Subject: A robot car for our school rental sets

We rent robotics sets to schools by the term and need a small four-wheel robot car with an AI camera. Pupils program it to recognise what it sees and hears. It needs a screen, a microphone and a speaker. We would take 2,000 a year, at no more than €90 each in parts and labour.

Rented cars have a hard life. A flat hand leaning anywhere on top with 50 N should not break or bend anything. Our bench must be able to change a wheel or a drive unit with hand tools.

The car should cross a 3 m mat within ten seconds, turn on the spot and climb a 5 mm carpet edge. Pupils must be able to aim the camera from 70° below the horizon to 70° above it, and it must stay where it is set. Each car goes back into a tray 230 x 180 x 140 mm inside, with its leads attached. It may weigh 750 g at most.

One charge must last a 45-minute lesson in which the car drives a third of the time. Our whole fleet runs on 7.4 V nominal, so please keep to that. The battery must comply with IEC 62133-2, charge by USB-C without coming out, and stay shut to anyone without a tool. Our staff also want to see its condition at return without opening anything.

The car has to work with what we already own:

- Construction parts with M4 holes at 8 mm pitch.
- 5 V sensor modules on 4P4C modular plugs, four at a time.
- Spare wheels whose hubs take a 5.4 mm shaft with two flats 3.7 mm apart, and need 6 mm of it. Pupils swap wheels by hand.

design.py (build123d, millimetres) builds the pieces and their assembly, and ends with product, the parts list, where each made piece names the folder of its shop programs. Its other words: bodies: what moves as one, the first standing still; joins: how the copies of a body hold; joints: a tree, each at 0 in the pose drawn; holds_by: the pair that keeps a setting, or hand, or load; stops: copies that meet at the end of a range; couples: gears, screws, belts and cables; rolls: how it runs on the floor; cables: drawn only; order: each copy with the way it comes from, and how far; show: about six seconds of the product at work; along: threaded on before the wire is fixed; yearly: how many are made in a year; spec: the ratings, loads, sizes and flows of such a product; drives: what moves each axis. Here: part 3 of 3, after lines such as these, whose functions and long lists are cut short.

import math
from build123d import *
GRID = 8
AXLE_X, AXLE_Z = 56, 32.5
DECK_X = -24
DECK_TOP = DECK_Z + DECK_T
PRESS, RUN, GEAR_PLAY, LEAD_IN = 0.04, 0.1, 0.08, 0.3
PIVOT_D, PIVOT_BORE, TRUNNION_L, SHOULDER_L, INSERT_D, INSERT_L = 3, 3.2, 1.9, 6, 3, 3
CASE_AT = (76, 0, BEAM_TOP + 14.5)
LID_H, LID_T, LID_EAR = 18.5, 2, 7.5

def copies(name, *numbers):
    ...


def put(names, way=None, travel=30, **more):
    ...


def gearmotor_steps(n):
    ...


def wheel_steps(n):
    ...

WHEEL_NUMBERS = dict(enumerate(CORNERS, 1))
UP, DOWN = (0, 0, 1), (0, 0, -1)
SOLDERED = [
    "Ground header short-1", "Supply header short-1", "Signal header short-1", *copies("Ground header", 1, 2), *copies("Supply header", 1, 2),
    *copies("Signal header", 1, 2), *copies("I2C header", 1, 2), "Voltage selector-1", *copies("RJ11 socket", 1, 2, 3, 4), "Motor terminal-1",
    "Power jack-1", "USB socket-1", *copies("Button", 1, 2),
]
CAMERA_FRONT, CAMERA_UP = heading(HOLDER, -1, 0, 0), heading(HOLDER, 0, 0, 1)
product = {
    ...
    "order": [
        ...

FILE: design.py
        # The pack comes built, with its lead; its sleeve is slipped on and heat-shrunk
        {"group": "pack", "steps": [
            put(["Cell-1"]),
            put(["Cell-2"], (1, 0, 0)),
            put(["Pack link-1"], (0, -1, 0)),
            put(copies("Pack tab", 1, 2), (0, 1, 0)),
            put(["Pack protection-1", "Charge socket-1"], (0, 1, 0)),
            put(["Pack sleeve-1"], in_place="wound"),
        ]},
        put(["@pack"], UP),
        put(["Lead tie-1"], in_place="tied"),
        put(["Case lid-1"], UP),
        put(copies("Nut M4", 18, 19, 20, 21), UP),
        *(step for n in WHEEL_NUMBERS for step in gearmotor_steps(n)),
        {"group": "controller", "steps": [
            put(["Controller board-1"]),
            put(["Card socket-1", *copies("Motor driver", *WHEEL_NUMBERS)], DOWN),
            put(["Ribbon socket-4", "Ribbon latch-4"], DOWN),
            put(["Ribbon socket-1", "Ribbon latch-1"], UP),
            *(put([part], UP) for part in SOLDERED),
            put(["Power switch-1", "Switch slider-1"], UP),
            put(copies("Display tape", 1, 2), UP),
            put(["Display frame-1", "Display glass-1"], UP),
            put(["Display tail-1"], in_place="threaded"),
            put(["Speaker pad-1"], DOWN),
            put(["Speaker-1"], DOWN),
        ]},
        {"group": "camera board", "steps": [
            put(["Camera board-1"]),
            put(["Ribbon socket-2", "Ribbon latch-2"], CAMERA_FRONT),
            put(["Ribbon socket-3", "Ribbon latch-3"], -CAMERA_FRONT),
            put(["Camera module-1", "Camera lens-1", "Camera tail-1"], CAMERA_UP),
        ]},
        {"group": "holder", "steps": [put(["Camera holder-1"]), put(["Pivot insert-1"], (0, 1, 0))]},
        {"group": "deck", "steps": [
            put(["Deck-1"]),
            put(["Antenna-1"], UP),
            put(copies("Board spacer", 1, 2, 3, 4), UP),
            put(copies("Screw M2x6", 1, 2, 3, 4), DOWN),
            put(["Camera bracket-1"], UP),
            put(copies("Nut M2", 1, 2), UP),
            put(copies("Screw M2x8", 1, 2), DOWN),
            put(["@holder"], path=[[0, TRUNNION_L - RUN, 0], [0, 0, 12]]),
            put(["Friction washer-1"], UP),
            put(["Wave washer-1"], (0, 1, 0)),
            put(["Pivot screw-1"], (0, 1, 0)),
        ]},
        put(["@deck"], UP),
        put(copies("Nut M4", 9, 10, 11, 12, 13), UP),
        put(["@controller"], UP),
        put(copies("Screw M2x6", 5, 6, 7), UP),
        put(["@camera board"], CAMERA_UP),
        *(put([f"Motor plug-{n}"], (1, 0, 0), 8) for n in WHEEL_NUMBERS),
        put(["Power plug-1"], (1, 0, 0), 10),
        put(["Memory card-1"], (0, 1, 0), 20),
        *(step for n in WHEEL_NUMBERS for step in wheel_steps(n)),
    ],
    "show": [
        {"move": {"camera tilt": 40}, "seconds": 0.8},
        {"move": {"roll": 250}, "seconds": 2},
        {"move": {"camera tilt": -55}, "seconds": 1},
        {"move": {"roll": 0}, "seconds": 2},
        {"move": {"camera tilt": 0}, "seconds": 0.6},
    ],
    "spec": {"grams": 610, "size": [187, 131, 120], "volts": 7.4, "loads": [  # a hand pressing down on the car
        {"on": "Deck-1", "newtons": 50, "way": DOWN, "at": [DECK_X, -4 * GRID, DECK_TOP]},
        {"on": "Deck-1", "newtons": 50, "way": DOWN, "at": [-AXLE_X, 4 * GRID, DECK_TOP]},
        {"on": "Case lid-1", "newtons": 50, "way": DOWN, "at": [*CASE_AT[:2], CASE_AT[2] + LID_H]},
    ]},
}
